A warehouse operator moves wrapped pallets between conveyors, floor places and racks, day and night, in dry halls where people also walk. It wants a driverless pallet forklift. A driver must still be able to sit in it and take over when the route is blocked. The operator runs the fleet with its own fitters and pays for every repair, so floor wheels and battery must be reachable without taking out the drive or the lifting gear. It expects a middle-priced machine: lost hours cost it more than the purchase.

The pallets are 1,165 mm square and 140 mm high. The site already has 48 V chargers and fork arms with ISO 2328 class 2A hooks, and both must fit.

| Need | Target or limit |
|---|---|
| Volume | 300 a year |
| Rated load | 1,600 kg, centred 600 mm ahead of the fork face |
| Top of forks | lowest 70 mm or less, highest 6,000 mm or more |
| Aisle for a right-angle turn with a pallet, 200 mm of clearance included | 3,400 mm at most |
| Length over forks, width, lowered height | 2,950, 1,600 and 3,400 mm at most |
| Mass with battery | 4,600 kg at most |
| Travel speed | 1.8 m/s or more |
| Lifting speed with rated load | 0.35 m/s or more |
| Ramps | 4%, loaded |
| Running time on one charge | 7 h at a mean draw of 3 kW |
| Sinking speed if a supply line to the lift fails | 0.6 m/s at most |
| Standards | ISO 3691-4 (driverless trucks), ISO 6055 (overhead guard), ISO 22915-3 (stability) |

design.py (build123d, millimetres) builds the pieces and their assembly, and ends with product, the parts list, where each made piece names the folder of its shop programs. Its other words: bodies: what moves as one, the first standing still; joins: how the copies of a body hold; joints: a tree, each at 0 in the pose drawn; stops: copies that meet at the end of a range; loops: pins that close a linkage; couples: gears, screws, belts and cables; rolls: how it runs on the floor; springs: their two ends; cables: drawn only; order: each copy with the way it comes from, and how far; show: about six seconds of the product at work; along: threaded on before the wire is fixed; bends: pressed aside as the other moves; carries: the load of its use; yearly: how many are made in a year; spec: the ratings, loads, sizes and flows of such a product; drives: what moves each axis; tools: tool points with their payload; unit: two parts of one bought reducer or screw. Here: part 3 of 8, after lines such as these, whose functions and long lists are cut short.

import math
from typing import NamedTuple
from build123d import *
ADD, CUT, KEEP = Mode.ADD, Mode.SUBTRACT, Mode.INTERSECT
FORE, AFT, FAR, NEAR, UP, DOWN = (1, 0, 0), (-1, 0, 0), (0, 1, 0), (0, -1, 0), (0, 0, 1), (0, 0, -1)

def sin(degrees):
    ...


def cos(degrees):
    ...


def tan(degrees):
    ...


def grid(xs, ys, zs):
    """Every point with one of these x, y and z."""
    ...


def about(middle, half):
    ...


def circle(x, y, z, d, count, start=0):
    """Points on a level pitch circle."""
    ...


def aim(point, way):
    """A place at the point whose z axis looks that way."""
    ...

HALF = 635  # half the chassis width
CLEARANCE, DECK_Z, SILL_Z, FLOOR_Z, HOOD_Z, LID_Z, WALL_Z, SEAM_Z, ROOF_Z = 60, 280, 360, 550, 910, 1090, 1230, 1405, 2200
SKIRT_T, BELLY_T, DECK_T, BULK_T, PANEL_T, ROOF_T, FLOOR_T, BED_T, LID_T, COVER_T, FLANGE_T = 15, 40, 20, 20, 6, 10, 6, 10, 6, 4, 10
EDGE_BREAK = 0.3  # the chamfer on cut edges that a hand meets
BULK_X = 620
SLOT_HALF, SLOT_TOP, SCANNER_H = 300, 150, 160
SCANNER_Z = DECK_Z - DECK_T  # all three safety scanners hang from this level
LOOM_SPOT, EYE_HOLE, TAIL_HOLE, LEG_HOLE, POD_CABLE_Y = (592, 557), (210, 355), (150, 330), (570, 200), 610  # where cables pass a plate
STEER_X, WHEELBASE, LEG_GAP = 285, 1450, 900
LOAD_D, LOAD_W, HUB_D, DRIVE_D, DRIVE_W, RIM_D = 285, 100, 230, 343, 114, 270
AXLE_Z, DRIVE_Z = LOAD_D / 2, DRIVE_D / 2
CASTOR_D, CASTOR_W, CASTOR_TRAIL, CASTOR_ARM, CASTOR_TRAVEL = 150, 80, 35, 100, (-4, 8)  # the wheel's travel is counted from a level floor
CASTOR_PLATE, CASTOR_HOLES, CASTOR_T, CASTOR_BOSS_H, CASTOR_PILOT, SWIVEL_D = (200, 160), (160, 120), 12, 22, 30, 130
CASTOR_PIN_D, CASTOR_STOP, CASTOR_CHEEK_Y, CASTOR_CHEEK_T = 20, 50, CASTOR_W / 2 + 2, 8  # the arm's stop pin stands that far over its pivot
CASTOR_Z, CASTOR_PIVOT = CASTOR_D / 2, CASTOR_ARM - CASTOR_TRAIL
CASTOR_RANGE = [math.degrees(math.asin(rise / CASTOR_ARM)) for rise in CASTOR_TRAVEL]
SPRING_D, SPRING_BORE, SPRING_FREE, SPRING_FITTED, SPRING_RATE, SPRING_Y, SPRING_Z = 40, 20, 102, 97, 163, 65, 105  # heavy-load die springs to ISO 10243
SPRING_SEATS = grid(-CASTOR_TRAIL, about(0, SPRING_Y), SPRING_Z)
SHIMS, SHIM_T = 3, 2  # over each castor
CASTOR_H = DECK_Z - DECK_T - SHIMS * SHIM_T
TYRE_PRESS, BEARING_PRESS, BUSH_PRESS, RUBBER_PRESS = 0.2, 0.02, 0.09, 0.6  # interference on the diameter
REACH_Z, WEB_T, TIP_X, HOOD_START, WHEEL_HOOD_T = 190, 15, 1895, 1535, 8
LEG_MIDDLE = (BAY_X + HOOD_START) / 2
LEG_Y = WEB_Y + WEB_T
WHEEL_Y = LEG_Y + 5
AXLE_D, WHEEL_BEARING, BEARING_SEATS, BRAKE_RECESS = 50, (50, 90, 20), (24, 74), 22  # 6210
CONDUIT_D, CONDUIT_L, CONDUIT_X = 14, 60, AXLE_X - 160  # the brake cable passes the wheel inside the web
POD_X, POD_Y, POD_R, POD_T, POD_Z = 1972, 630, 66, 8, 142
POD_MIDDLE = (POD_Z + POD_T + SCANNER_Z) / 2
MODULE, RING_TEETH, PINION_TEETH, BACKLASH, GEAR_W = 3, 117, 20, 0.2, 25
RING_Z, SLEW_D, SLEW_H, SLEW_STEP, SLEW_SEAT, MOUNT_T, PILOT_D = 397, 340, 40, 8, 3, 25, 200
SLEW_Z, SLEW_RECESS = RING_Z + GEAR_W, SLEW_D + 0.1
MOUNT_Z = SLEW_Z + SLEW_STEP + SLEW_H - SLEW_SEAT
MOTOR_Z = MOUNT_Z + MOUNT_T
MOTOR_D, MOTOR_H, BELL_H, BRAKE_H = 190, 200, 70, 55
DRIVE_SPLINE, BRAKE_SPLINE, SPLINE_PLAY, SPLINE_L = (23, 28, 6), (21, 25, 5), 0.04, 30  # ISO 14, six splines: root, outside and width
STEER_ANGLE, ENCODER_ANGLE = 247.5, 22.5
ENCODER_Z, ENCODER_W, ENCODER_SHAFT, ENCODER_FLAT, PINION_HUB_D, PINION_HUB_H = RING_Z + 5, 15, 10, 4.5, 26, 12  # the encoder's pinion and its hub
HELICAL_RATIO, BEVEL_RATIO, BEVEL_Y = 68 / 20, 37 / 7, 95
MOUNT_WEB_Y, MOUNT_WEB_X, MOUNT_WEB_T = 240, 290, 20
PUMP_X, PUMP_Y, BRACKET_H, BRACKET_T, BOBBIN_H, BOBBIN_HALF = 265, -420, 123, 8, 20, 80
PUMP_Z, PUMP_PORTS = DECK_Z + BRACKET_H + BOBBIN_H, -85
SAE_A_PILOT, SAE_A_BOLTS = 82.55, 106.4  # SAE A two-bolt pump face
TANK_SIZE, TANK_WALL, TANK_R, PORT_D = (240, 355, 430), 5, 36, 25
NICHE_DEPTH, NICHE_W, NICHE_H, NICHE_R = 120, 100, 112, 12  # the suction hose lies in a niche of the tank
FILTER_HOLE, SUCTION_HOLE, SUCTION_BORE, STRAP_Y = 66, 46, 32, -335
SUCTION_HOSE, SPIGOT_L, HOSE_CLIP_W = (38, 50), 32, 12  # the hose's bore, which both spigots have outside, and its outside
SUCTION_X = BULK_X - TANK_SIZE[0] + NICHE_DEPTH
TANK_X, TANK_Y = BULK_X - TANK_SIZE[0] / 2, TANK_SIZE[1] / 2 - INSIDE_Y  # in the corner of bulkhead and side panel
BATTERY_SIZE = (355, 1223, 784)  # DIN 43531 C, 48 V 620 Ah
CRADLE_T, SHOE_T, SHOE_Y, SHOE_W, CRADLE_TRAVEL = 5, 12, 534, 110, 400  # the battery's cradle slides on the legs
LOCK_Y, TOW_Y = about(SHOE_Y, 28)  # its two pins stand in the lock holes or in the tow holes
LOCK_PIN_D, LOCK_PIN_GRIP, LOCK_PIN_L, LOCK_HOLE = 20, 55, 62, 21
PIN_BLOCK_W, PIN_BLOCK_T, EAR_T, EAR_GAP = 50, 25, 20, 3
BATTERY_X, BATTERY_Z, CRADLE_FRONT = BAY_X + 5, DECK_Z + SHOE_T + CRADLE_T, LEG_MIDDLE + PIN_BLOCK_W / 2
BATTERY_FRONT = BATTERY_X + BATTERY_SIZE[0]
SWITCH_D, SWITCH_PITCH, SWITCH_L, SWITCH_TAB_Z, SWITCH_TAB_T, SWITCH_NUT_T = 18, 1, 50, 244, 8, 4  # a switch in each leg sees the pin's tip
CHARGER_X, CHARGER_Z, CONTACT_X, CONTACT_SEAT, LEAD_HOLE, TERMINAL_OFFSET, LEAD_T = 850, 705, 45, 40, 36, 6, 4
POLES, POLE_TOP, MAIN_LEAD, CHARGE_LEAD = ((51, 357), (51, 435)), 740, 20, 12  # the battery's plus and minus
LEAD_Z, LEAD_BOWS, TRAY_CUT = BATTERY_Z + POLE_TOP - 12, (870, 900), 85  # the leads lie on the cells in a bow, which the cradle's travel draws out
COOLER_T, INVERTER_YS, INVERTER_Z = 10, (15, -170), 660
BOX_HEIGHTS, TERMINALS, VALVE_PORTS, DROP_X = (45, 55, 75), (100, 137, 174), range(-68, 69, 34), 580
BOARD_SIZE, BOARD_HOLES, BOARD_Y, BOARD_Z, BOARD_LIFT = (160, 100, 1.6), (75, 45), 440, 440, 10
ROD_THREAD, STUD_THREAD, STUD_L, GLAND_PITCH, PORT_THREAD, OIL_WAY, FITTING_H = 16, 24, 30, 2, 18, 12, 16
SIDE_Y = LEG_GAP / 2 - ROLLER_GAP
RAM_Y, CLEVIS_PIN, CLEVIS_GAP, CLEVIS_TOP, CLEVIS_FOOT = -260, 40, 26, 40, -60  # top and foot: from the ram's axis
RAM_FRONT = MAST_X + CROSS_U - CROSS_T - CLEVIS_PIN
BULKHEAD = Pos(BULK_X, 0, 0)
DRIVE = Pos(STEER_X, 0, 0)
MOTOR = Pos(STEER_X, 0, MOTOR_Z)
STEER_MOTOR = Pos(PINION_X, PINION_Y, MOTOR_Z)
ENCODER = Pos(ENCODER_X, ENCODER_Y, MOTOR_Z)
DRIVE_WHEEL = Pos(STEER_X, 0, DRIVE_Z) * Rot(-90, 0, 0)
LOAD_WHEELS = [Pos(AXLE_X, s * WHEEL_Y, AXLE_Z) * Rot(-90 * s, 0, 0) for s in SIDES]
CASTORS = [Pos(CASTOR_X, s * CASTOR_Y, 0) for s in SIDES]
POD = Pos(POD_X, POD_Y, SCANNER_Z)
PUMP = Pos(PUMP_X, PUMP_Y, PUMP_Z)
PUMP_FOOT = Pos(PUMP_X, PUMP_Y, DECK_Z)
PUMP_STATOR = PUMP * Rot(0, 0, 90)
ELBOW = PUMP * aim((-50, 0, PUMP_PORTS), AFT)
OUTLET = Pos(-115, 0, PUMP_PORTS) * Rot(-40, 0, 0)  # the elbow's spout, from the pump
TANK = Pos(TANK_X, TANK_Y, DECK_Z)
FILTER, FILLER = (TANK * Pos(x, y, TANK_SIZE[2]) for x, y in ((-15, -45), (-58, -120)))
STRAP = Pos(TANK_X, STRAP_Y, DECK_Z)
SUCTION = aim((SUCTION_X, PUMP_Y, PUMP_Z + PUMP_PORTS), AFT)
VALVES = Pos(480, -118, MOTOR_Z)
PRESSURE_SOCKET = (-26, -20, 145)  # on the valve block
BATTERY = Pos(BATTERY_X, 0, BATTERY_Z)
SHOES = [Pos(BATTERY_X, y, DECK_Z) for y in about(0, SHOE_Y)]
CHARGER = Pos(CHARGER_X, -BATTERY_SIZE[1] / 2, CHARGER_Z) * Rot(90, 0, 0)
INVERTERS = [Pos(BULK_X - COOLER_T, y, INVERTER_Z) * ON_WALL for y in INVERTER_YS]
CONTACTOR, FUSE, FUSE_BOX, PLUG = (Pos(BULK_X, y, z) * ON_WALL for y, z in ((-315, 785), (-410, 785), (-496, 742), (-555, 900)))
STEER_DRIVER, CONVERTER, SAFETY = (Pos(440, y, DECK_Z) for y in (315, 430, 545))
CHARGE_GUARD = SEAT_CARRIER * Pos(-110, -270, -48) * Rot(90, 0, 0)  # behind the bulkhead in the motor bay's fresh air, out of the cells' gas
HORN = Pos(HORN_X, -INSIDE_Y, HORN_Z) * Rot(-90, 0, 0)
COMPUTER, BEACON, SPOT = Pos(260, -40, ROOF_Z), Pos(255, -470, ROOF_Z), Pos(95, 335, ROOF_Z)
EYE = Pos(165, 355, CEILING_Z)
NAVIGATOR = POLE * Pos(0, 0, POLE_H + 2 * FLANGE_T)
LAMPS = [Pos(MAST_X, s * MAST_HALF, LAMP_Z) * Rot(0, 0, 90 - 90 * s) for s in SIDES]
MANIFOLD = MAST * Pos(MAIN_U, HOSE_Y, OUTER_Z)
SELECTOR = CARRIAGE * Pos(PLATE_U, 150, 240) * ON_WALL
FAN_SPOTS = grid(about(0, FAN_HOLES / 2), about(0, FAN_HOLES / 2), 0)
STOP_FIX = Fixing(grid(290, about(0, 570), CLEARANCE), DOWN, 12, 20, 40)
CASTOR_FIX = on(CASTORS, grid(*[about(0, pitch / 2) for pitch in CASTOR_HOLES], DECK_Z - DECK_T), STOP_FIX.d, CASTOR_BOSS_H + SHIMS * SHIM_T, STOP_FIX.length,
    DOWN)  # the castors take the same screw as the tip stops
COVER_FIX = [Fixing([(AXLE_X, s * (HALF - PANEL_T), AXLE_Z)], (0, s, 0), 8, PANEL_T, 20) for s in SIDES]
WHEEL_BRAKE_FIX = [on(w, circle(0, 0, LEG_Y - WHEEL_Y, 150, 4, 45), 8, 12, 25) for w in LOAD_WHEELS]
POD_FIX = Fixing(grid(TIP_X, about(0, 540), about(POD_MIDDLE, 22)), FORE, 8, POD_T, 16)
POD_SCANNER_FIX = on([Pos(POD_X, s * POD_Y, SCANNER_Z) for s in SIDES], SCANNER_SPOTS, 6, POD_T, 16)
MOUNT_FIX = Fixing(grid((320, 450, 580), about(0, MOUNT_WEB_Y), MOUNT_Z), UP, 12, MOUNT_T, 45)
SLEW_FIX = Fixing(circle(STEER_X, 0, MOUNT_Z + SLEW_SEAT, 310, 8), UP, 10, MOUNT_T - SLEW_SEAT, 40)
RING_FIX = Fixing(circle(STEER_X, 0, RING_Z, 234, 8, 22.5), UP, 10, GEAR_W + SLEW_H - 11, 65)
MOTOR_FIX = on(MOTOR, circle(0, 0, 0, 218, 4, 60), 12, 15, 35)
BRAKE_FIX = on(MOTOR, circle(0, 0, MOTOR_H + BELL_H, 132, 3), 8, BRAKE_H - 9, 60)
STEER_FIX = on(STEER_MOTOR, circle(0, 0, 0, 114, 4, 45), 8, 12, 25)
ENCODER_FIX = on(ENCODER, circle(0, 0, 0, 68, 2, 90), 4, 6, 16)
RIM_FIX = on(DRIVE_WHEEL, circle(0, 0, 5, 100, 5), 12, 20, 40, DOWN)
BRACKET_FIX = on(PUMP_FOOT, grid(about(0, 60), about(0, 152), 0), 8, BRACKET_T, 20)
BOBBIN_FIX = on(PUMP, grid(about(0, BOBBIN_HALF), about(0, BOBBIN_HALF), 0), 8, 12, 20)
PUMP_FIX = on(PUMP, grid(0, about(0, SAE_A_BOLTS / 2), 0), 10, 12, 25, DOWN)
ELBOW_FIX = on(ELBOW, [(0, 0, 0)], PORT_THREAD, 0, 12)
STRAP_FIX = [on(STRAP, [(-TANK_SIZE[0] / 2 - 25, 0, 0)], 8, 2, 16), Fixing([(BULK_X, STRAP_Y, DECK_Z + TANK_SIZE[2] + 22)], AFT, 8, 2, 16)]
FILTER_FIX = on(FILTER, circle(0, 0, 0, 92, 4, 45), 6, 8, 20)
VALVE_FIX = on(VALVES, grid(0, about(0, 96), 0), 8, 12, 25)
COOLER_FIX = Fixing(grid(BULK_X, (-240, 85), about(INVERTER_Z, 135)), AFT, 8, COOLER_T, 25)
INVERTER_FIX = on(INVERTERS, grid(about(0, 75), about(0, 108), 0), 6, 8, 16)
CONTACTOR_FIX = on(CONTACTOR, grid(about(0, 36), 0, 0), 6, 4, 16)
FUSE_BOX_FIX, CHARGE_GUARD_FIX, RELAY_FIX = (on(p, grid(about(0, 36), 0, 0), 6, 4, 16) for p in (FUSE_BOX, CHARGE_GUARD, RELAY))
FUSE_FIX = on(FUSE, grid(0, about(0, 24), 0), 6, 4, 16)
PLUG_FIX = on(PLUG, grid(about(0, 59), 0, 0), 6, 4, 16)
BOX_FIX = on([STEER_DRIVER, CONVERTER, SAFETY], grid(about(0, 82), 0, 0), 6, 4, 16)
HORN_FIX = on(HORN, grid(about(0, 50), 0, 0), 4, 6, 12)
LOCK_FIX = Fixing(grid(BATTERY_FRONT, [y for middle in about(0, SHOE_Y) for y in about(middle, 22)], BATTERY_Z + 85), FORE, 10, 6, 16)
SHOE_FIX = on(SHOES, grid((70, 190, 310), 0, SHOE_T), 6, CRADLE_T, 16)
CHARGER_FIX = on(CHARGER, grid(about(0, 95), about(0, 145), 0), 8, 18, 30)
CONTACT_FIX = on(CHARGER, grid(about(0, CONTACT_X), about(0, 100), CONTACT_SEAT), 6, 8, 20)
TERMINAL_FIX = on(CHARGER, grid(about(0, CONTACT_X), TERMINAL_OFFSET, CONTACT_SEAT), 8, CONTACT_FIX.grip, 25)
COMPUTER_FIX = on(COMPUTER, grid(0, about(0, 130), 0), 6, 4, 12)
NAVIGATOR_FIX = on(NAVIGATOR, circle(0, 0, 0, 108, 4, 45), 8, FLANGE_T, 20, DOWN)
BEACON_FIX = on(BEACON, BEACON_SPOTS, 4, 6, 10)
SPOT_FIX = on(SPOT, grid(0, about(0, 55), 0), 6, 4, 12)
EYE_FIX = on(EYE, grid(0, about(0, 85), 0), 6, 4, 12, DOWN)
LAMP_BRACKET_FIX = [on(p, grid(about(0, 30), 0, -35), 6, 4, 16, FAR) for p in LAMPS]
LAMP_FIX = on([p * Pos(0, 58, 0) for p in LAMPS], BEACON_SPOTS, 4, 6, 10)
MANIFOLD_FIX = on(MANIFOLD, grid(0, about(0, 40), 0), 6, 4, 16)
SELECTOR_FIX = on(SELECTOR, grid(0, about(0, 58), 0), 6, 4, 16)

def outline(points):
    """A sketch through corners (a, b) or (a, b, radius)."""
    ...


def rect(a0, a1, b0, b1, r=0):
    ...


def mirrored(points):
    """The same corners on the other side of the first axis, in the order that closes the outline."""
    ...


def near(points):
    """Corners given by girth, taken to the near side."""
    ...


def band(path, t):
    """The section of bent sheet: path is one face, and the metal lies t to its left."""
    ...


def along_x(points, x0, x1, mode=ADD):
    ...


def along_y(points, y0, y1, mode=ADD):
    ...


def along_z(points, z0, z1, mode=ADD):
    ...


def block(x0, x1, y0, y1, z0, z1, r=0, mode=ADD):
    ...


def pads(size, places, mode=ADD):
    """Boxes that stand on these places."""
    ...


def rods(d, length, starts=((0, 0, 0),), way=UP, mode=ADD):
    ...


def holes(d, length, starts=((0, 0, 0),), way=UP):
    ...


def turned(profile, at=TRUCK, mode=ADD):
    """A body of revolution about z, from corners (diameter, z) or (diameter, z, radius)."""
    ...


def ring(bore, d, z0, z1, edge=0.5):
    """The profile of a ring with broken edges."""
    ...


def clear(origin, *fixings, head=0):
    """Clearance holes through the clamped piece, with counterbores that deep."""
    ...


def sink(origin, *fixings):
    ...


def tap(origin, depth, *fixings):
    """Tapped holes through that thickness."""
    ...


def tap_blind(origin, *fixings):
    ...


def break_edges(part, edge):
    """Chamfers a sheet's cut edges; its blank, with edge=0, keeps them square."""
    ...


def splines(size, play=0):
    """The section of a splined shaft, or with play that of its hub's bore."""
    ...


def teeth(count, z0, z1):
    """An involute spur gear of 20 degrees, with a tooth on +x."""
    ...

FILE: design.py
def make_pod_wall():
    half = [(TIP_X + POD_T - POD_X, POD_R), (POD_R, POD_R, 60)]
    with BuildPart() as p:
        along_z(band([*half, *mirrored(half)], -4), POD_Z + POD_T - SCANNER_Z, 0)
    return p.part


def make_pod_back():
    half = SCANNER_Z - POD_MIDDLE
    with BuildPart() as p:
        along_x(rect(LEG_Y + 5 - POD_Y, POD_R, -half, half), 0, POD_T)
        holes(PORT_D + 3, POD_T, [(0, POD_CABLE_Y - POD_Y, 0)], FORE)
        clear(Pos(TIP_X, POD_Y, POD_MIDDLE), POD_FIX)
    return p.part


def make_tip_stop():
    """Backs up the castor beside it, and stays off the floor with that castor on its upper stop."""
    with BuildPart() as p:
        turned([(13.5, 0), (68, 0), (70, -1), (70, -32), (62, -36), (24, -36), (24, -STOP_FIX.grip), (13.5, -STOP_FIX.grip)])
    return p.part


# ---------------------------------------------------------------- wheels


def make_load_axle():
    root, end, shoulder, clip = LEG_Y - WHEEL_Y, HALF - PANEL_T - WHEEL_Y, BEARING_SEATS[0], BEARING_SEATS[1] + WHEEL_BEARING[2] + 0.2
    with BuildPart() as p:
        turned([(0, root - 10), (AXLE_D - 2, root - 10), (AXLE_D, root - 9), (AXLE_D, root), (70, root), (70, shoulder - 7), (60, shoulder - 2), (60, shoulder),
            (AXLE_D, shoulder),
                (AXLE_D, clip), (47, clip), (47, clip + 2.15), (AXLE_D, clip + 2.15), (AXLE_D, end - 1), (AXLE_D - 2, end), (0, end)])
        tap_blind(LOAD_WHEELS[0], COVER_FIX[0])
    return p.part


def hub_recess(top):
    """The hollow that is cast into the hub's outer face."""
    floor = BRAKE_RECESS + 16
    draft = 2 * (top - floor) * tan(3)
    return [(190 + draft, top), (190, floor, 8), (124, floor, 8), (124 - draft, top)]


def make_wheel_hub():
    seat, width = WHEEL_BEARING[1] - BEARING_PRESS, WHEEL_BEARING[2]
    first, second = BEARING_SEATS[0] + width, BEARING_SEATS[1]
    with BuildPart() as p:
        turned([(200, 0), (HUB_D - 3, 0), (HUB_D, 1.5), (HUB_D, LOAD_W - 1.5), (HUB_D - 3, LOAD_W), *hub_recess(LOAD_W), (seat + 2, LOAD_W), (seat, LOAD_W - 1),
            (seat, second), (82, second),
                (82, first), (seat, first), (seat, BRAKE_RECESS + 1), (seat + 2, BRAKE_RECESS), (200, BRAKE_RECESS)])
    return p.part


def make_ring(bore, d, width, edge=0.5):
    """A bearing ring, bush or washer."""
    with BuildPart() as p:
        turned(ring(bore, d, 0, width, edge))
    return p.part


def make_wheel_bearing(inner):
    bore, d, width = WHEEL_BEARING
    track = [(64, 0), (64, 5), (76, 5), (76, width - 5), (64, width - 5), (64, width)]
    with BuildPart() as p:
        if inner:
            turned([(bore, 1), (bore + 2, 0), *track, (bore + 2, width), (bore, width - 1)])
        else:
            turned([(d, 1), (d - 2, 0), *[(a + 0.06, z + (0.03 if z > width / 2 else -0.03) * (0 < z < width)) for a, z in track], (d - 2, width), (d, width - 1)])
    return p.part


def make_tyre(bore, d, width):
    with BuildPart() as p:
        turned([(bore - TYRE_PRESS, 0), (d - 30, 0), (d, 4, 5), (d, width - 4, 5), (d - 30, width), (bore - TYRE_PRESS, width)])
    return p.part


def make_circlip(groove, d, t):
    with BuildPart() as p:
        rods(d, t)
        holes(groove, t)
        block(0, d, -3, 3, 0, t, mode=CUT)
    return p.part


def make_wheel_brake():
    """Its shoes press on the face inside the hub; they are drawn as one ring with the magnet"""
    with BuildPart() as p:
        turned(ring(100, 190, LEG_Y - WHEEL_Y, BRAKE_RECESS - 0.6, 1))
        clear(LOAD_WHEELS[0], WHEEL_BRAKE_FIX[0], head=20)
    return p.part


def rim_dish(side, edge):
    """The cast face between the rim's edge and the boss."""
    web = -5 + 7 * side
    return [(232 + 2 * abs(edge - web) * tan(4), edge), (232, web, 10), (144, web)]


def make_drive_rim():
    half = DRIVE_W / 2
    with BuildPart() as p:
        turned([(RIM_D - 3, -half), (RIM_D, 1.5 - half), (RIM_D, half - 1.5), (RIM_D - 3, half), *rim_dish(1, half), (138, 5), (62, 5), (60, 4), (60, -15), (138, -15),
            *rim_dish(-1, -half)[::-1]])
        clear(DRIVE_WHEEL, RIM_FIX)
    return p.part


def castor_flange(z0, z1):
    """The outline of a castor's top plate."""
    length, width = CASTOR_PLATE
    block(-length / 2, length / 2, -width / 2, width / 2, z0, z1, (length - CASTOR_HOLES[0]) / 2)


def swivel_race(play=0):
    """The profile of the swivel bearing's fixed ring, or with play that of its room in the fork."""
    top = CASTOR_H - CASTOR_T
    return [(0, top), (70 + 2 * play, top), (70 + 2 * play, top - 8 + play), (105 + 2 * play, top - 8 + play), (105 + 2 * play, top - 20 - play), (0, top - 20 - play)]


def make_castor_plate():
    """Its pilot carries the shims and centres it in the deck"""
    with BuildPart() as p:
        castor_flange(CASTOR_H - CASTOR_T, CASTOR_H)
        turned([(0, 0), (CASTOR_PILOT, 0), (CASTOR_PILOT, 14), (CASTOR_PILOT - 4, 16), (0, 16)], Pos(0, 0, CASTOR_H))
        turned(swivel_race())
        rods(2 * CASTOR_FIX.d, CASTOR_BOSS_H, grid(*[about(0, pitch / 2) for pitch in CASTOR_HOLES], CASTOR_H), DOWN)
        clear(CASTORS[0], CASTOR_FIX)
    return p.part


def make_castor_fork():
    """The springs bear under its head; the windows in its two legs end the arm's travel both ways"""
    head, back, front, flank = SPRING_Z + SPRING_FITTED, CASTOR_PIVOT - 21, CASTOR_PIVOT + 25, CASTOR_CHEEK_Y - 0.5
    low, high = (CASTOR_PIVOT + CASTOR_STOP * sin(angle) for angle in CASTOR_RANGE)
    seats = [(x, y, head) for x, y, _ in SPRING_SEATS]
    with BuildPart() as p:
        for y in (flank - 15, -flank):
            along_y([(back, CASTOR_Z - 22, 18), (front, CASTOR_Z - 22, 22), (front, head), (-10, head), (-10, 175), (back, 125, 30)], y, y + 15)
        block(0, front, -flank, flank, head, head + CASTOR_T)
        rods(SWIVEL_D, CASTOR_H - CASTOR_T - 0.5 - head, [(0, 0, head)])
        block(*about(-CASTOR_TRAIL, -SPRING_D / 2 - 2), *about(0, -SPRING_Y - SPRING_D / 2 - 2), head, head + CASTOR_T, SPRING_D / 2)
        rods(SPRING_BORE - 2, 8, seats, DOWN)
        turned(swivel_race(0.05), mode=CUT)
        holes(CASTOR_PIN_D + 0.1, 2 * flank, [(CASTOR_PIVOT, -flank, CASTOR_Z)], FAR)
        along_y(rect(low - CASTOR_PIN_D / 2, high + CASTOR_PIN_D / 2, *about(CASTOR_Z + CASTOR_STOP, -CASTOR_PIN_D / 2 - 1), 9), -flank, flank, CUT)
    return p.part

def make_castor_arm():
    """Two cheeks with the springs' seats, joined by axle, pivot pin and stop pin"""
    back, front, top, flank = -CASTOR_TRAIL - 22, CASTOR_PIVOT + 22, CASTOR_Z + CASTOR_STOP + 22, CASTOR_CHEEK_Y + CASTOR_CHEEK_T
    with BuildPart() as p:
        for y in (CASTOR_CHEEK_Y, -flank):
            along_y([(back, CASTOR_Z - 22, 20), (front, CASTOR_Z - 22, 20), (front, top, 20), (front - 40, top, 20), (0, SPRING_Z), (back, SPRING_Z)], y, y + CASTOR_CHEEK_T)
        rods(CASTOR_PIN_D, 2 * flank, [(-CASTOR_TRAIL, -flank, CASTOR_Z), *grid(CASTOR_PIVOT, -flank, (CASTOR_Z, CASTOR_Z + CASTOR_STOP))], FAR)
        rods(SPRING_D + 4, 20, SPRING_SEATS, DOWN)
        rods(SPRING_BORE - 2, 8, SPRING_SEATS)
    return p.part


def make_castor_wheel():
    """Its iron centre, sealed bearings and tread are drawn as one"""
    bore, hub, half = CASTOR_PIN_D + 0.06, CASTOR_CHEEK_Y - 0.2, CASTOR_W / 2
    side = [(bore, hub), (32, hub), (32, half), (CASTOR_D, half, 5)]
    with BuildPart() as p:
        turned([*side, *mirrored(side)])
    return p.part


def make_castor_spring():
    with BuildPart() as p:
        rods(SPRING_D, SPRING_FITTED)
        holes(SPRING_BORE, SPRING_FITTED)
    return p.part


def make_castor_shim():
    """One comes out on each side whenever the drive tyre has worn by its thickness"""
    with BuildPart() as p:
        castor_flange(0, SHIM_T)
        holes(CASTOR_PILOT + 0.5, SHIM_T)
        clear(CASTORS[0] * Pos(0, 0, CASTOR_H), CASTOR_FIX)
    return p.part


# ---------------------------------------------------------------- drive unit


def make_gearbox():
    top = DRIVE_D + 7
    with BuildPart() as p:
        turned([(0, top), (260, top), (290, top + 15), (290, RING_Z), (PILOT_D - 0.1, RING_Z), (PILOT_D - 0.1, SLEW_Z + 9), (PILOT_D - 2, SLEW_Z + 10), (0, SLEW_Z + 10)])
        rods(172, RING_Z - top - 4, [(0, BEVEL_Y, top)])
        along_y([(-60, DRIVE_Z), (60, DRIVE_Z), (75, top + 5), (-75, top + 5)], 64, 140)
        turned([(0, 27), (130, 27), (190, 45), (200, 64), (200, 135), (170, 148), (0, 148)], aim((0, 0, DRIVE_Z), FAR))
        rods(16, 6, [(70 * cos(a), 148, DRIVE_Z + 70 * sin(a)) for a in range(0, 360, 60)], FAR)
        turned([(0, 20), (70.1, 20), (70.1, 52), (176, 52), (176, 115), (40.1, 115), (40.1, 140), (0, 140)], aim((0, 0, DRIVE_Z), FAR), CUT)
        turned([(0, DRIVE_Z + 50), (36.1, DRIVE_Z + 50), (36.1, top + 9.9), (152, top + 9.9), (152, top + 35.1), (0, top + 35.1)], Pos(0, BEVEL_Y, 0), CUT)
        turned([(0, top + 9.9), (43.1, top + 9.9), (43.1, SLEW_Z + 0.1), (32, SLEW_Z + 0.1), (32, SLEW_Z + 10), (0, SLEW_Z + 10)], mode=CUT)
        tap(DRIVE, 22, RING_FIX)
    return p.part


def make_input_pinion():
    """Runs in the gearbox's own bearings; the motor's shaft slides into its greased splines."""
    root, d, _ = DRIVE_SPLINE
    with BuildPart() as p:
        turned([(0, DRIVE_D + 17), (43, DRIVE_D + 17), (43, SLEW_Z), (d + 2, SLEW_Z), (root - 1, SLEW_Z - 2), (0, SLEW_Z - 2)])
        extrude(Plane.XY.offset(SLEW_Z) * splines(DRIVE_SPLINE, SPLINE_PLAY), SPLINE_L + 2, dir=DOWN, mode=CUT)
    return p.part


def make_bevel_shaft():
    with BuildPart() as p:
        turned([(0, DRIVE_Z + 58), (24, DRIVE_Z + 58), (34, DRIVE_Z + 85), (36, DRIVE_Z + 90), (36, DRIVE_D + 17), (146, DRIVE_D + 17), (146, DRIVE_D + 42),
            (0, DRIVE_D + 42)])
    return p.part


def make_output_shaft():
    with BuildPart() as p:
        turned([(0, -12), (58, -12), (59.9, -11), (59.9, 5), (130, 5), (130, 26.9), (70, 26.9), (70, 52.1), (170, 52.1), (170, BEVEL_Y - 17.5), (116, BEVEL_Y - 12.5),
            (110, 68), (40, 68), (40, 138), (0, 138)])
        tap(DRIVE_WHEEL, 22, RIM_FIX)
    return p.part


def make_gear_ring():
    with BuildPart() as p:
        teeth(RING_TEETH, 0, GEAR_W)
        holes(PILOT_D, GEAR_W)
        clear(DRIVE * Pos(0, 0, RING_Z) * Rot(0, 0, STEER_ANGLE), RING_FIX)
    return p.part


def make_steering_pinion():
    with BuildPart() as p:
        teeth(PINION_TEETH, 0, GEAR_W)
        holes(25, GEAR_W)
        block(0, 15.8, -4, 4, 0, GEAR_W, mode=CUT)  # for a key DIN 6885, 8 x 7
    return p.part


def make_encoder_pinion():
    with BuildPart() as p:
        teeth(PINION_TEETH, 0, ENCODER_W)
        rods(PINION_HUB_D, PINION_HUB_H, way=DOWN)
        holes(ENCODER_SHAFT, ENCODER_W + PINION_HUB_H, [(0, 0, -PINION_HUB_H)])
        holes(4, PINION_HUB_D, [(0, 0, -PINION_HUB_H / 2)], FORE)  # M4, for the set screw on the shaft's flat
    return p.part


def make_slewing_inner_ring():
    with BuildPart() as p:
        turned([(PILOT_D, 1), (PILOT_D + 2, 0), (268, 0), (268, 16), (280, 22), (268, 28), (268, SLEW_H), (PILOT_D, SLEW_H)])
        clear(DRIVE * Pos(0, 0, SLEW_Z), RING_FIX, head=12)
    return p.part


def make_slewing_outer_ring():
    top = SLEW_STEP + SLEW_H
    with BuildPart() as p:
        turned([(268.1, SLEW_STEP), (SLEW_D - 0.05, SLEW_STEP), (SLEW_D - 0.05, top - 0.5), (SLEW_D - 1, top), (268.1, top), (268.1, 28), (280.1, 22), (268.1, 16)])
        tap(DRIVE * Pos(0, 0, SLEW_Z), 22, SLEW_FIX)
    return p.part


def make_motor_mount():
    front, half = BULK_X - STEER_X - 15, MOUNT_WEB_Y + 20
    with BuildPart() as p:
        along_z([(front, -half, 10), (front, half, 10), (5, half, 20), (-185, 110, 100), (-185, -half - 10, 90), (0, -half - 10, 200)], -MOUNT_T, 0)
        holes(100, MOUNT_T, way=DOWN)
        holes(SLEW_RECESS, SLEW_SEAT, [(0, 0, -MOUNT_T)])  # centres the slewing bearing; it is cut in one set-up with both motors' pilots
        holes(80, MOUNT_T, [STEER_MOTOR.position - MOTOR.position], DOWN)
        holes(36, MOUNT_T, [ENCODER.position - MOTOR.position], DOWN)
        block(265, front + 30, -205, 205, -MOUNT_T, 0, 20, CUT)  # hoses and cables pass here
        clear(MOTOR, MOUNT_FIX, SLEW_FIX)
        tap(MOTOR, MOUNT_T, MOTOR_FIX, STEER_FIX, VALVE_FIX)
        tap_blind(MOTOR, ENCODER_FIX)
    return p.part


def make_mount_web():
    with BuildPart() as p:
        along_y(rect(0, BULK_X - MOUNT_WEB_X, 0, MOUNT_Z - DECK_Z), -MOUNT_WEB_T / 2, MOUNT_WEB_T / 2)
        along_y(rect(215, 305, 30, 120, 30), -MOUNT_WEB_T, MOUNT_WEB_T, CUT)
        tap_blind(Pos(MOUNT_WEB_X, MOUNT_WEB_Y, DECK_Z), MOUNT_FIX)
    return p.part


def stator():
    """Lamination pack, tie rods and the three power terminals of an induction motor."""
    rods(MOTOR_D, MOTOR_H)
    rods(8, MOTOR_H - 10, circle(0, 0, 10, MOTOR_D + 6, 4, 22.5))
    block(85, 108, -22, 22, 80, 195, 6)
    rods(12, 14, grid(108, 0, TERMINALS), FORE)


def make_traction_motor():
    with BuildPart() as p:
        turned([(0, -8), (98, -8), (99.95, -7), (99.95, 0), (242, 0), (242, 15), (0, 15)])
        stator()
        turned([(0, -8), (35.1, -8), (35.1, 24.9), (125, 24.9), (125, MOTOR_H), (0, MOTOR_H)], mode=CUT)
        clear(MOTOR, MOTOR_FIX)
    return p.part


def make_end_bell(braked=True):
    with BuildPart() as p:
        turned([(0, 0), (MOTOR_D + 6, 0), (MOTOR_D + 6, BELL_H - 12), (MOTOR_D - 20, BELL_H), (0, BELL_H)])
        rods(22, 14, circle(0, 0, 0, MOTOR_D + 6, 4, 22.5))
        pads((30, 12, BELL_H), [Rot(0, 0, a) * Pos(MOTOR_D / 2 + 5, 0, 20) for a in range(0, 360, 15)], CUT)
        if braked:
            holes(35.1, BELL_H)
            tap(MOTOR * Pos(0, 0, MOTOR_H), 18, BRAKE_FIX)
    return p.part


def make_traction_rotor():
    foot, top, low, high = SLEW_Z - SPLINE_L - MOTOR_Z, MOTOR_H + BELL_H, DRIVE_SPLINE[1], BRAKE_SPLINE[1]
    with BuildPart() as p:
        turned([(0, foot), (low - 6, foot), (low, foot + 3), (low, -12), (35, -12), (35, 25), (124, 25), (124, MOTOR_H - 0.1), (35, MOTOR_H - 0.1), (35, top + 0.3),
            (high, top + 0.3), (high, top + 22), (high - 6, top + 25), (0, top + 25)])
        for size, z in ((DRIVE_SPLINE, foot), (BRAKE_SPLINE, top + 0.3)):
            extrude(Plane.XY.offset(z) * (outline(rect(-low, low, -low, low)) - splines(size)), SPLINE_L + 5, dir=UP, mode=CUT)
    return p.part


def make_brake_disc():
    """Floats on the motor shaft's splines."""
    with BuildPart() as p:
        turned(ring(BRAKE_SPLINE[0], 112, 0, 12))
        extrude(splines(BRAKE_SPLINE, SPLINE_PLAY), 12, dir=UP, mode=CUT)
    return p.part


def make_parking_brake():
    with BuildPart() as p:
        turned([(116, 0), (150, 0), (150, BRAKE_H - 2), (146, BRAKE_H), (50, BRAKE_H), (50, 12.6), (116, 12.6)])
        clear(MOTOR * Pos(0, 0, MOTOR_H + BELL_H), BRAKE_FIX, head=10)
    return p.part


def make_steering_motor():
    with BuildPart() as p:
        turned([(25.1, -20), (78, -20), (79.95, -19), (79.95, 0), (130, 0), (130, 12), (96, 12), (96, 95), (98, 95), (98, 255), (86, 265), (0, 265), (0, 40.1),
            (40.1, 40.1), (40.1, 19.9), (25.1, 19.9)])
        for z in (108, 122, 222, 236):
            turned(rect(92, 100, z, z + 6), mode=CUT)
        block(40, 62, -20, 20, 160, 205, 4)
        clear(STEER_MOTOR, STEER_FIX)
    return p.part


def make_steering_shaft():
    seat = RING_Z - MOTOR_Z
    with BuildPart() as p:
        turned([(0, seat + 0.5), (25, seat + 0.5), (25, seat + GEAR_W), (32, seat + GEAR_W), (32, -21), (25, -21), (25, 20), (40, 20), (40, 40), (0, 40)])
        block(8.5, 20, -4, 4, seat + 2, seat + 24, mode=CUT)
        holes(8, 20, [(0, 0, seat + 0.5)])
    return p.part


def make_key():
    with BuildPart() as p:
        block(8.5, 15.5, -4, 4, 2, 24)
    return p.part


def make_steering_encoder():
    with BuildPart() as p:
        turned([(10.1, -20), (35.5, -20), (35.5, 0), (78, 0), (78, 6), (56, 6), (56, 46, 4), (0, 46), (0, 20.1), (16.1, 20.1), (16.1, 9.9), (10.1, 9.9)])
        clear(ENCODER, ENCODER_FIX)
    return p.part


def make_encoder_shaft():
    d, end = ENCODER_SHAFT - 0.04, ENCODER_Z - PINION_HUB_H - MOTOR_Z
    with BuildPart() as p:
        turned([(0, end), (d - 1, end), (d, end + 0.5), (d, 10), (16, 10), (16, 20), (0, 20)])
        block(ENCODER_FLAT, d, -d, d, end + 3, end + PINION_HUB_H - 3, mode=CUT)
    return p.part


# ---------------------------------------------------------------- hydraulic supply


def make_pump_bracket():
    """The pump is lowered through the back of the opening, and slid forward into the suction hose."""
    half = [(-166, BRACKET_T), (-116, BRACKET_T, 12), (-116, BRACKET_H, 20)]
    with BuildPart() as p:
        along_x(band([*half, *near(half)[::-1]], -BRACKET_T), -98, 98)
        along_y([(-45, 82, 10), (45, 82, 10), (20, 45, 10), (-20, 45, 10)], -130, 130, CUT)
        block(-56 - SPIGOT_L, 58, -64, 64, BRACKET_H - BRACKET_T, BRACKET_H, 20, CUT)
        clear(PUMP_FOOT, BRACKET_FIX)
        holes(BOBBIN_FIX.d, BRACKET_T, grid(about(0, BOBBIN_HALF), about(0, BOBBIN_HALF), BRACKET_H), DOWN)
    return p.part


def make_rubber_mount():
    with BuildPart() as p:
        turned([(0, -10), (8, -10), (8, 0), (30, 0), (30, BOBBIN_H), (8, BOBBIN_H), (8, BOBBIN_H - 11), (0, BOBBIN_H - 11)])
    return p.part


def make_pump_motor():
    with BuildPart() as p:
        block(-98, 98, -98, 98, 0, BOBBIN_FIX.grip, 18)
        stator()
        turned([(0, 0), (SAE_A_PILOT, 0), (SAE_A_PILOT, 8), (17, 8), (17, 36), (0, 36)], mode=CUT)
        clear(PUMP_STATOR, BOBBIN_FIX)
        tap(PUMP_STATOR, 20, PUMP_FIX)
    return p.part


def hose_spigot(z):
    """The profile of a beaded spigot for the suction hose, from its root at z."""
    d, tip = SUCTION_HOSE[0], z + SPIGOT_L
    return [(d, z), (d, tip - 7), (d + 1.5, tip - 6), (d - 1, tip), (SUCTION_BORE, tip)]


def make_hose_clip():
    """A spring band, closed on the hose; its ears stand up for the pliers."""
    d = SUCTION_HOSE[1] - RUBBER_PRESS
    with BuildPart() as p:
        turned(ring(d, d + 4, -HOSE_CLIP_W / 2, HOSE_CLIP_W / 2, 0.2))
        pads((2, 10, HOSE_CLIP_W / 2), [Rot(0, 0, a) * Pos(0, d / 2 + 6, -HOSE_CLIP_W / 4) for a in about(-90, 22)])
    return p.part


def make_gear_pump():
    with BuildPart() as p:
        along_z([(-52, 0, 46), (0, -80, 13), (52, 0, 46), (0, 80, 13)], -PUMP_FIX.grip, 0)
        block(-50, 50, -42, 42, -120, -PUMP_FIX.grip, 16)
        turned([(0, 0), (SAE_A_PILOT - 0.05, 0), (SAE_A_PILOT - 0.05, 6), (16, 6), (16, 32), (0, 32)])
        turned([(SUCTION_BORE, 0), *hose_spigot(0)], aim((50, 0, PUMP_PORTS), FORE))
        tap(PUMP, ELBOW_FIX.length + 2, ELBOW_FIX)
        clear(PUMP, PUMP_FIX)
    return p.part


def make_pump_elbow():
    with BuildPart() as p:
        turned([(0, -ELBOW_FIX.length), (PORT_THREAD, -ELBOW_FIX.length), (PORT_THREAD, 0), (26, 0), (26, 80), (0, 80)])
        hexagon(27, 0, 12)
        turned([(0, 0), (24, 0), (24, 35), (0, 35)], ELBOW.inverse() * PUMP * OUTLET)
    return p.part


def tank_form(wall):
    length, width, height = TANK_SIZE
    middle, half, back = PUMP_Y - TANK_Y, NICHE_W / 2 + wall, SUCTION_X - TANK_X + wall
    with BuildPart(mode=Mode.PRIVATE) as p:
        pads((length - 2 * wall, width - 2 * wall, height - 2 * wall), [(0, 0, wall)])
        fillet(p.edges(), TANK_R - wall)
        with BuildPart(mode=CUT) as niche:
            block(-length, back, middle - half, middle + half, -NICHE_H, NICHE_H + wall)
            fillet(niche.edges(), NICHE_R + wall)
        rim = p.edges().sort_by_distance((back, middle, wall))[0]
        fillet(rim, NICHE_R - wall)
    return p.part


def make_oil_tank():
    with BuildPart() as p:
        add(tank_form(0))
        add(tank_form(TANK_WALL), mode=CUT)
        for port, d in ((FILTER, FILTER_HOLE), (FILLER, PORT_D), (SUCTION, SUCTION_HOLE), *[(Pos(q), 9) for q in FILTER_FIX.points]):
            with Locations(TANK.inverse() * port):
                Cylinder(d / 2, 2 * TANK_WALL, mode=CUT)
    return p.part


def make_tank_stop():
    with BuildPart() as p:
        block(-50, 50, 0, FLANGE_T, 0, 40)
    return p.part


def make_tank_strap():
    back, front, top = -TANK_SIZE[0] / 2, BULK_X - TANK_X, TANK_SIZE[2]
    with BuildPart() as p:
        along_y(band([(back - 40, 0), (back, 0, 4), (back, top, TANK_R), (front, top, 4), (front, top + 36)], 2), -15, 15)
        clear(STRAP, *STRAP_FIX)
    return p.part


def make_return_filter():
    """Its pipe ends 50 above the tank's floor, always under the oil."""
    end, bowl = TANK_WALL + 50 - TANK_SIZE[2], FILTER_HOLE - 4
    with BuildPart() as p:
        turned([(0, end), (32, end), (32, -150), (bowl, -140), (bowl, 0), (106, 0), (106, FILTER_FIX.grip), (76, FILTER_FIX.grip), (76, 52, 6), (0, 56)])
        rods(26, 24, [(0, 34, 24)], FAR)
        clear(FILTER, FILTER_FIX)
    return p.part


def make_filler_cap():
    """Its neck snaps into the tank; the dipstick hangs from the cap."""
    with BuildPart() as p:
        turned([(0, -120), (5, -120), (5, -14), (PORT_D - 2, -14), (PORT_D + 1, -TANK_WALL - 1), (PORT_D + 1, -TANK_WALL), (PORT_D, -TANK_WALL), (PORT_D, 0), (38, 0),
            (38, 28), (52, 28), (52, 46, 5), (0, 46)])
    return p.part


def make_suction_fitting():
    """The strainer's mesh is drawn as a plain sleeve"""
    neck = SUCTION_HOLE - 0.1
    with BuildPart() as p:
        turned([(SUCTION_BORE, -85), (neck - 2, -85), (neck - 2, -10), (neck, -8), (neck, 0), (64, 0), (64, 6), *hose_spigot(6)])
    return p.part


def make_grommet(hole=PORT_D):
    bore, d = hole - 6, hole + RUBBER_PRESS
    with BuildPart() as p:
        turned([(bore, -10), (hole - 2, -10), (d, -8), (d, 0), (hole + 7, 0), (hole + 7, 3, 2), (bore, 3, 2)])
    return p.part


def make_valve_block():
    """With the elbows of its five work ports, and the keyed socket of its pressure sensors."""
    reach = DROP_X - VALVES.position.X
    coils = [*grid(26, range(-51, 52, 34), 110), *grid(-26, (17, 51), 110)]
    with BuildPart() as p:
        block(-50, 50, -108, 108, 0, VALVE_FIX.grip, 8)
        block(-50, 50, -84, 84, 0, 110, 4)
        rods(30, 55, coils)
        pads((18, 14, 14), [(x, y, z + 55) for x, y, z in coils])
        for y, d in zip(VALVE_PORTS, (16, 16, 24, 16, 16)):
            rods(d, reach - 50 + d / 2, [(50, y, 45)], FORE)
            rods(d - 2, 25, [(reach, y, 45)], DOWN)
        rods(24, 8, [(-50, -66, 50)], AFT)
        rods(24, 8, [(-30, -66, 110)])
        rods(22, 35, [PRESSURE_SOCKET], DOWN)
        clear(VALVES, VALVE_FIX)
    return p.part


def make_lift_manifold():
    with BuildPart() as p:
        block(-18, 18, -48, 48, 0, MANIFOLD_FIX.grip, 6)
        block(-18, 18, -30, 30, 0, 62, 3)
        clear(MANIFOLD, MANIFOLD_FIX)
    return p.part


def make_selector_valve():
    with BuildPart() as p:
        block(-32, 32, -66, 66, 0, SELECTOR_FIX.grip, 6)
        block(-32, 32, -48, 48, 0, 50, 3)
        rods(36, 45, [(0, 0, 50)])
        clear(SELECTOR, SELECTOR_FIX)
    return p.part


# ---------------------------------------------------------------- battery and electrics


def make_battery_tray():
    """Its long walls end at the cells' tops. The leads swing over the rear one; over the front one 1,050 cm2 stand open right under the lid, and let the gas out."""
    length, width, height = BATTERY_SIZE
    with BuildPart() as p:
        block(0, length, -width / 2, width / 2, 0, height, 8)
        block(8, length - 12, 12 - width / 2, width / 2 - 12, 10, height, mode=CUT)
        block(0, 8, 12 - width / 2, width / 2 - 12, height - TRAY_CUT, height, mode=CUT)
        for y0, y1 in ((12 - width / 2, -220), (-180, 180), (220, width / 2 - 12)):  # two posts keep the leads out of the mast
            block(length - 12, length, y0, y1, height - TRAY_CUT, height, mode=CUT)
        holes(30, width, grid((90, length - 90), -width / 2, height - 35), FAR)
        holes(40, 12, grid(about(CHARGER_X - BATTERY_X, CONTACT_X), -width / 2, CHARGER_Z - BATTERY_Z), FAR)
        tap(BATTERY, 12, CHARGER_FIX, LOCK_FIX)
    return p.part


def make_battery_cells():
    """24 cells of 2 V with their poles, links and filler caps."""
    xs, ys = [51 + 83 * k for k in range(4)], [198 * (k - 2.5) for k in range(6)]
    series = [*grid(xs[0], ys[4:0:-1], 685), *grid(xs, ys[0], 685), *grid(xs[3], ys[1:], 685), *grid(xs[2], ys[:0:-1], 685), *grid(xs[1], ys[1:], 685), (xs[0], ys[5], 685)]
    with BuildPart() as p:
        block(8, BATTERY_SIZE[0] - 12, -595, 595, 10, 660)
        pads((81, 196, 25), grid(xs, ys, 660))
        rods(34, 18, grid(xs, ys, 685))
        for a, b in zip(series, series[1:]):
            pads((26, 110, 14) if a[0] == b[0] else (44, 26, 14), [(Vector(a) + Vector(b)) / 2])
        rods(26, POLE_TOP - 685, [(*pole, 685) for pole in POLES])
    return p.part


def make_battery_cradle(edge=EDGE_BREAK):
    """Two pins lock its horns to the legs. Moved to the inner holes, they couple it to the reach carriage, which draws the battery out"""
    length, side, tip = BATTERY_SIZE[0], BATTERY_SIZE[1] / 2, CRADLE_FRONT - BATTERY_X
    half = [(0, side, 8), (tip, side, 15), (tip, LEG_GAP / 2 + 5, 10), (length, LEG_GAP / 2 + 5, 5)]
    with BuildPart() as p:
        along_z([*half, *mirrored(half)], -CRADLE_T, 0)
        block(70, length - 90, -400, 400, -CRADLE_T, 0, 40, CUT)
        holes(50, CRADLE_T, [(RAM_FRONT - BATTERY_X, RAM_Y, 0)], DOWN)
        holes(LOCK_HOLE, CRADLE_T, grid(LEG_MIDDLE - BATTERY_X, (*about(0, TOW_Y), *about(0, LOCK_Y)), 0), DOWN)
        sink(BATTERY, SHOE_FIX)
        break_edges(p.part, edge)
    return p.part


def make_cradle_shoe():
    with BuildPart() as p:
        block(25, CRADLE_FRONT - BATTERY_X, -SHOE_W / 2, SHOE_W / 2, 0, SHOE_T, 20)
        holes(LOCK_PIN_D + 5, SHOE_T, grid(LEG_MIDDLE - BATTERY_X, (TOW_Y - SHOE_Y, LOCK_Y - SHOE_Y), 0))
        tap(SHOES[0], SHOE_T, SHOE_FIX)
    return p.part


def make_cradle_stop():
    with BuildPart() as p:
        block(0, 20, -40, 40, 0, 30)
    return p.part


def make_pin_block():
    """Welded on each horn of the cradle, it guides the pin in both its places"""
    with BuildPart() as p:
        block(-PIN_BLOCK_W / 2, PIN_BLOCK_W / 2, -SHOE_W / 2, SHOE_W / 2, 0, PIN_BLOCK_T)
        holes(LOCK_PIN_D + 0.5, PIN_BLOCK_T, grid(0, (TOW_Y - SHOE_Y, LOCK_Y - SHOE_Y), 0))
    return p.part


def make_lock_pin():
    """With the ram stalled on the cradle's stops each pin takes 7.2 kN. The two balls that lock it under the leg's plate are drawn pressed in"""
    d, ball = LOCK_PIN_D - 0.05, 2.5
    with BuildPart() as p:
        turned([(0, -LOCK_PIN_L), (d - 3, -LOCK_PIN_L), (d, 2 - LOCK_PIN_L), (d, 0), (30, 0), (30, 5), (22, 9), (22, 28), (38, 33), (38, 39, 2), (14, 39), (14, 44, 2), (0, 44)])
        with Locations(*grid(0, about(0, d / 2 - ball + 0.2), -LOCK_PIN_GRIP - ball)):
            Sphere(ball)
    return p.part


def make_switch_tab():
    """Inside the leg; it also carries the scanner's conduit"""
    with BuildPart() as p:
        block(-20, 20, LEG_Y - LOCK_Y, POD_CABLE_Y + CONDUIT_D / 2 - LOCK_Y, -SWITCH_TAB_T, 0)
        holes(SWITCH_D, SWITCH_TAB_T, way=DOWN)  # M18 x 1
    return p.part


def make_lock_switch():
    with BuildPart() as p:
        turned([(0, -SWITCH_L - 12), (12, -SWITCH_L - 12), (12, -SWITCH_L), (SWITCH_D, -SWITCH_L), (SWITCH_D, -1), (SWITCH_D - 2, 0), (0, 0)])
    return p.part


def make_switch_nut():
    with BuildPart() as p:
        hexagon(24, -SWITCH_NUT_T, 0)
        holes(SWITCH_D, SWITCH_NUT_T, way=DOWN)
    return p.part


def make_tow_ear():
    """It passes over the pin block, the cradle's stop and the wheel hood"""
    root, half = SIDE_Y - TOW_Y, PIN_BLOCK_W / 2
    with BuildPart() as p:
        along_z([(-45, root), (45, root), (half, half + 3, 20), (-half, half + 3, 20)], 0, EAR_T)
        holes(LOCK_HOLE, EAR_T)
    return p.part


def make_battery_lock():
    with BuildPart() as p:
        along_y(band([(0, 105), (0, 0, 14), (50, 0)], 6), -40, 40)
        clear(Pos(BATTERY_FRONT, SHOE_Y, BATTERY_Z), LOCK_FIX)
    return p.part


def make_charge_frame(edge=EDGE_BREAK):
    wide, high, deep = 125, 188, 55
    with BuildPart() as p:
        along_y(band([(-wide, deep), (-wide, 0, 6), (wide, 0, 6), (wide, deep)], 3), 6 - high, high - 6)
        along_x(band([(-high, deep), (-high, 0, 6), (high, 0, 6), (high, deep)], 3), 6 - wide, wide - 6)
        if edge:
            chamfer(p.edges().group_by(Axis.Z)[-1], edge)
        holes(49, 3, grid(about(0, CONTACT_X), 0, 0))
        clear(CHARGER, CHARGER_FIX)
    return p.part


def make_contact_base():
    with BuildPart() as p:
        block(-112, 112, -165, 165, 3, CHARGER_FIX.grip, 8)
        block(-82, 82, -165, 165, 3, CONTACT_SEAT)
        clear(CHARGER, CHARGER_FIX)
        holes(LEAD_HOLE, CONTACT_SEAT, grid(about(0, CONTACT_X), 0, 0))
        tap_blind(CHARGER, CONTACT_FIX)
    return p.part


def make_contact_bar():
    with BuildPart() as p:
        block(-22, 22, -130, 130, 0, CONTACT_FIX.grip, 6)
        clear(CHARGER * Pos(CONTACT_X, 0, CONTACT_SEAT), CONTACT_FIX)
        sink(CHARGER * Pos(CONTACT_X, 0, CONTACT_SEAT), TERMINAL_FIX)
    return p.part


def make_cooling_plate():
    with BuildPart() as p:
        along_x(rect(-260, 105, INVERTER_Z - 150, INVERTER_Z + 150, 8), -COOLER_T, 0)
        clear(BULKHEAD, COOLER_FIX)
        tap(BULKHEAD, COOLER_T, INVERTER_FIX)
    return p.part


def make_inverter():
    with BuildPart() as p:
        block(-85, 85, -118, 118, 0, INVERTER_FIX.grip, 6)
        block(-82, 82, -98, 98, 0, 52, 12)
        rods(16, 12, grid(range(-60, 61, 30), 70, 52))
        pads((60, 24, 14), [(0, 25, 52)])
        clear(INVERTERS[0], INVERTER_FIX)
    return p.part


def make_contactor():
    with BuildPart() as p:
        block(-44, 44, -22, 22, 0, 4, 4)
        block(-26, 26, -35, 35, 0, 55, 6)
        rods(12, 10, grid(about(0, 14), 20, 55))
        clear(CONTACTOR, CONTACTOR_FIX)
    return p.part


def make_fuse():
    with BuildPart() as p:
        block(-40, 40, -32, 32, 0, 4, 4)
        block(-40, 40, -15, 15, 0, 30, 4)
        rods(12, 12, grid(about(0, 28), 0, 30))
        clear(FUSE, FUSE_FIX)
    return p.part


def make_fuse_box():
    """The valve relay and the precharge relay come in the same case."""
    with BuildPart() as p:
        block(-44, 44, -15, 15, 0, FUSE_BOX_FIX.grip, 4)
        block(-26, 26, -25, 25, 0, 42, 4)
        clear(FUSE_BOX, FUSE_BOX_FIX)
    return p.part

def make_battery_plug():
    """The upper half is pulled up 40 by its handle, from the gap behind the seat; both halves are drawn as one"""
    with BuildPart() as p:
        block(-67, 67, -20, 20, 0, 4, 4)
        block(-51, 51, -55, 55, 0, 52, 8)
        along_z(band([(-51, 45), (-51, 105, 20), (51, 105, 20), (51, 45)], -10), 42, 52)
        clear(PLUG, PLUG_FIX)
    return p.part


def make_charge_guard():
    """The battery's charging lead plugs into its side."""
    with BuildPart() as p:
        block(-44, 44, -22, 22, 0, CHARGE_GUARD_FIX.grip, 4)
        block(-26, 26, -35, 35, 0, 55, 6)
        rods(22, 30, [(26, 22, 20)], FORE)
        clear(CHARGE_GUARD, CHARGE_GUARD_FIX)
    return p.part


def make_control_box(width, height, fins=0):
    """A potted unit on a base plate, with its socket at the front."""
    with BuildPart() as p:
        block(-90, 90, -width / 2, width / 2, 0, BOX_FIX.grip, 6)
        block(-72, 72, -width / 2, width / 2, 0, height, 8)
        pads((24, 50, 14), [(50, 0, height)])
        if fins:
            pads((90, 3, 12), grid(-20, [10 * (k - (fins - 1) / 2) for k in range(fins)], height))
        clear(CONVERTER, BOX_FIX)
    return p.part


def make_valve_board():
    length, width, t = BOARD_SIZE
    with BuildPart() as p:
        block(-length / 2, length / 2, -width / 2, width / 2, 0, t)
        holes(3.2, t, grid(about(0, BOARD_HOLES[0]), about(0, BOARD_HOLES[1]), 0))
    return p.part


def make_fan(tapped=False):
    with BuildPart() as p:
        block(-60, 60, -60, 60, 0, 25, 6)
        turned(rect(44, 114, 0, 25), mode=CUT)
        with Locations(*[Rot(0, 0, 360 * k / 7) * Pos(39, 0, 12.5) * Rot(35, 0, 0) for k in range(7)]):
            Box(39, 24, 2)
        with BuildSketch(Plane.XY.offset(25)):  # wire guard on the open side
            for r in range(54, 21, -8):
                Circle(r + 1)
                Circle(r - 1, mode=CUT)
            with PolarLocations(0, 2, angular_range=180):
                Rectangle(118, 2)
        extrude(amount=2)
        holes(4 if tapped else 4.5, 25, FAN_SPOTS)
    return p.part


def make_horn():
    with BuildPart() as p:
        block(-57, 57, -10, 10, 0, HORN_FIX.grip, 6)
        turned([(0, 0), (84, 0), (84, 18), (50, 34, 8), (0, 34)])
        clear(HORN, HORN_FIX)
    return p.part


def make_computer():
    with BuildPart() as p:
        block(-80, 80, -140, 140, 0, COMPUTER_FIX.grip, 6)
        block(-80, 80, -118, 118, 0, 75, 6)
        pads((4, 220, 18), grid(range(-66, 67, 12), 0, 75))
        clear(COMPUTER, COMPUTER_FIX)
    return p.part


# ---------------------------------------------------------------- sensors and lamps


def make_safety_scanner():
    with BuildPart() as p:
        block(-40, 40, -40, 40, 45 - SCANNER_H, 0, 8)
        tap(POD, 13, POD_SCANNER_FIX)
    return p.part


def make_scanner_window():
    with BuildPart() as p:
        turned([(0, 45 - SCANNER_H), (74, 45 - SCANNER_H), (62, -SCANNER_H, 4), (0, -SCANNER_H)])
    return p.part


def make_navigation_scanner():
    with BuildPart() as p:
        turned([(0, 0), (124, 0), (124, 20), (112, 24), (112, 66, 10), (64, 78), (58, 122), (70, 124), (70, 140, 4), (0, 140)])
        tap(NAVIGATOR, 14, NAVIGATOR_FIX)
    return p.part


def make_beacon():
    with BuildPart() as p:
        turned([(0, 0), (96, 0), (96, BEACON_FIX.grip), (72, BEACON_FIX.grip), (72, 30), (68, 32), (64, 100, 24), (0, 100)])
        clear(BEACON, BEACON_FIX)
    return p.part


def make_lamp_bracket(edge=EDGE_BREAK):
    with BuildPart() as p:
        along_x(band([(0, -50), (0, 0, 8), (110, 0)], -4), -50, 50)
        clear(LAMPS[0], LAMP_BRACKET_FIX[0])
        tap(LAMPS[0], 4, LAMP_FIX)
        break_edges(p.part, edge)
    return p.part


def make_spot_lamp():
    with BuildPart() as p:
        block(-15, 15, -65, 65, 0, SPOT_FIX.grip, 6)
        block(-10, 10, -16, 16, 0, 45)
        turned([(0, -35), (60, -35, 10), (96, 0), (96, 30), (84, 30), (80, 25), (0, 25)], Pos(0, 0, 78) * Rot(0, -105, 0))
        clear(SPOT, SPOT_FIX)
    return p.part


def make_obstacle_camera():
    """It hangs under the roof's edge and looks down ahead of the tail."""
    head = Pos(-15, -10, -210) * Rot(0, -110, 0)
    with BuildPart() as p:
        block(-25, 25, -95, 95, -EYE_FIX.grip, 0, 6)
        along_x([(-70, 0), (70, 0), (70, -135, 30), (-70, -135, 30)], -22, 22)
        rods(30, 60, [(-5, -10, -120)], DOWN)
        turned([(0, -35), (110, -35, 15), (150, 0), (150, 35, 5), (122, 35), (118, 22), (0, 22)], head)
        with Locations(*[head * Pos(0, y, 24) for y in about(0, 28)]):
            Cylinder(19, 12)
        clear(EYE, EYE_FIX)
    return p.part


def make_aerial():
    with BuildPart() as p:
        turned([(0, -14), (16, -14), (16, 0), (56, 0), (50, 24, 10), (0, 24)])
    return p.part
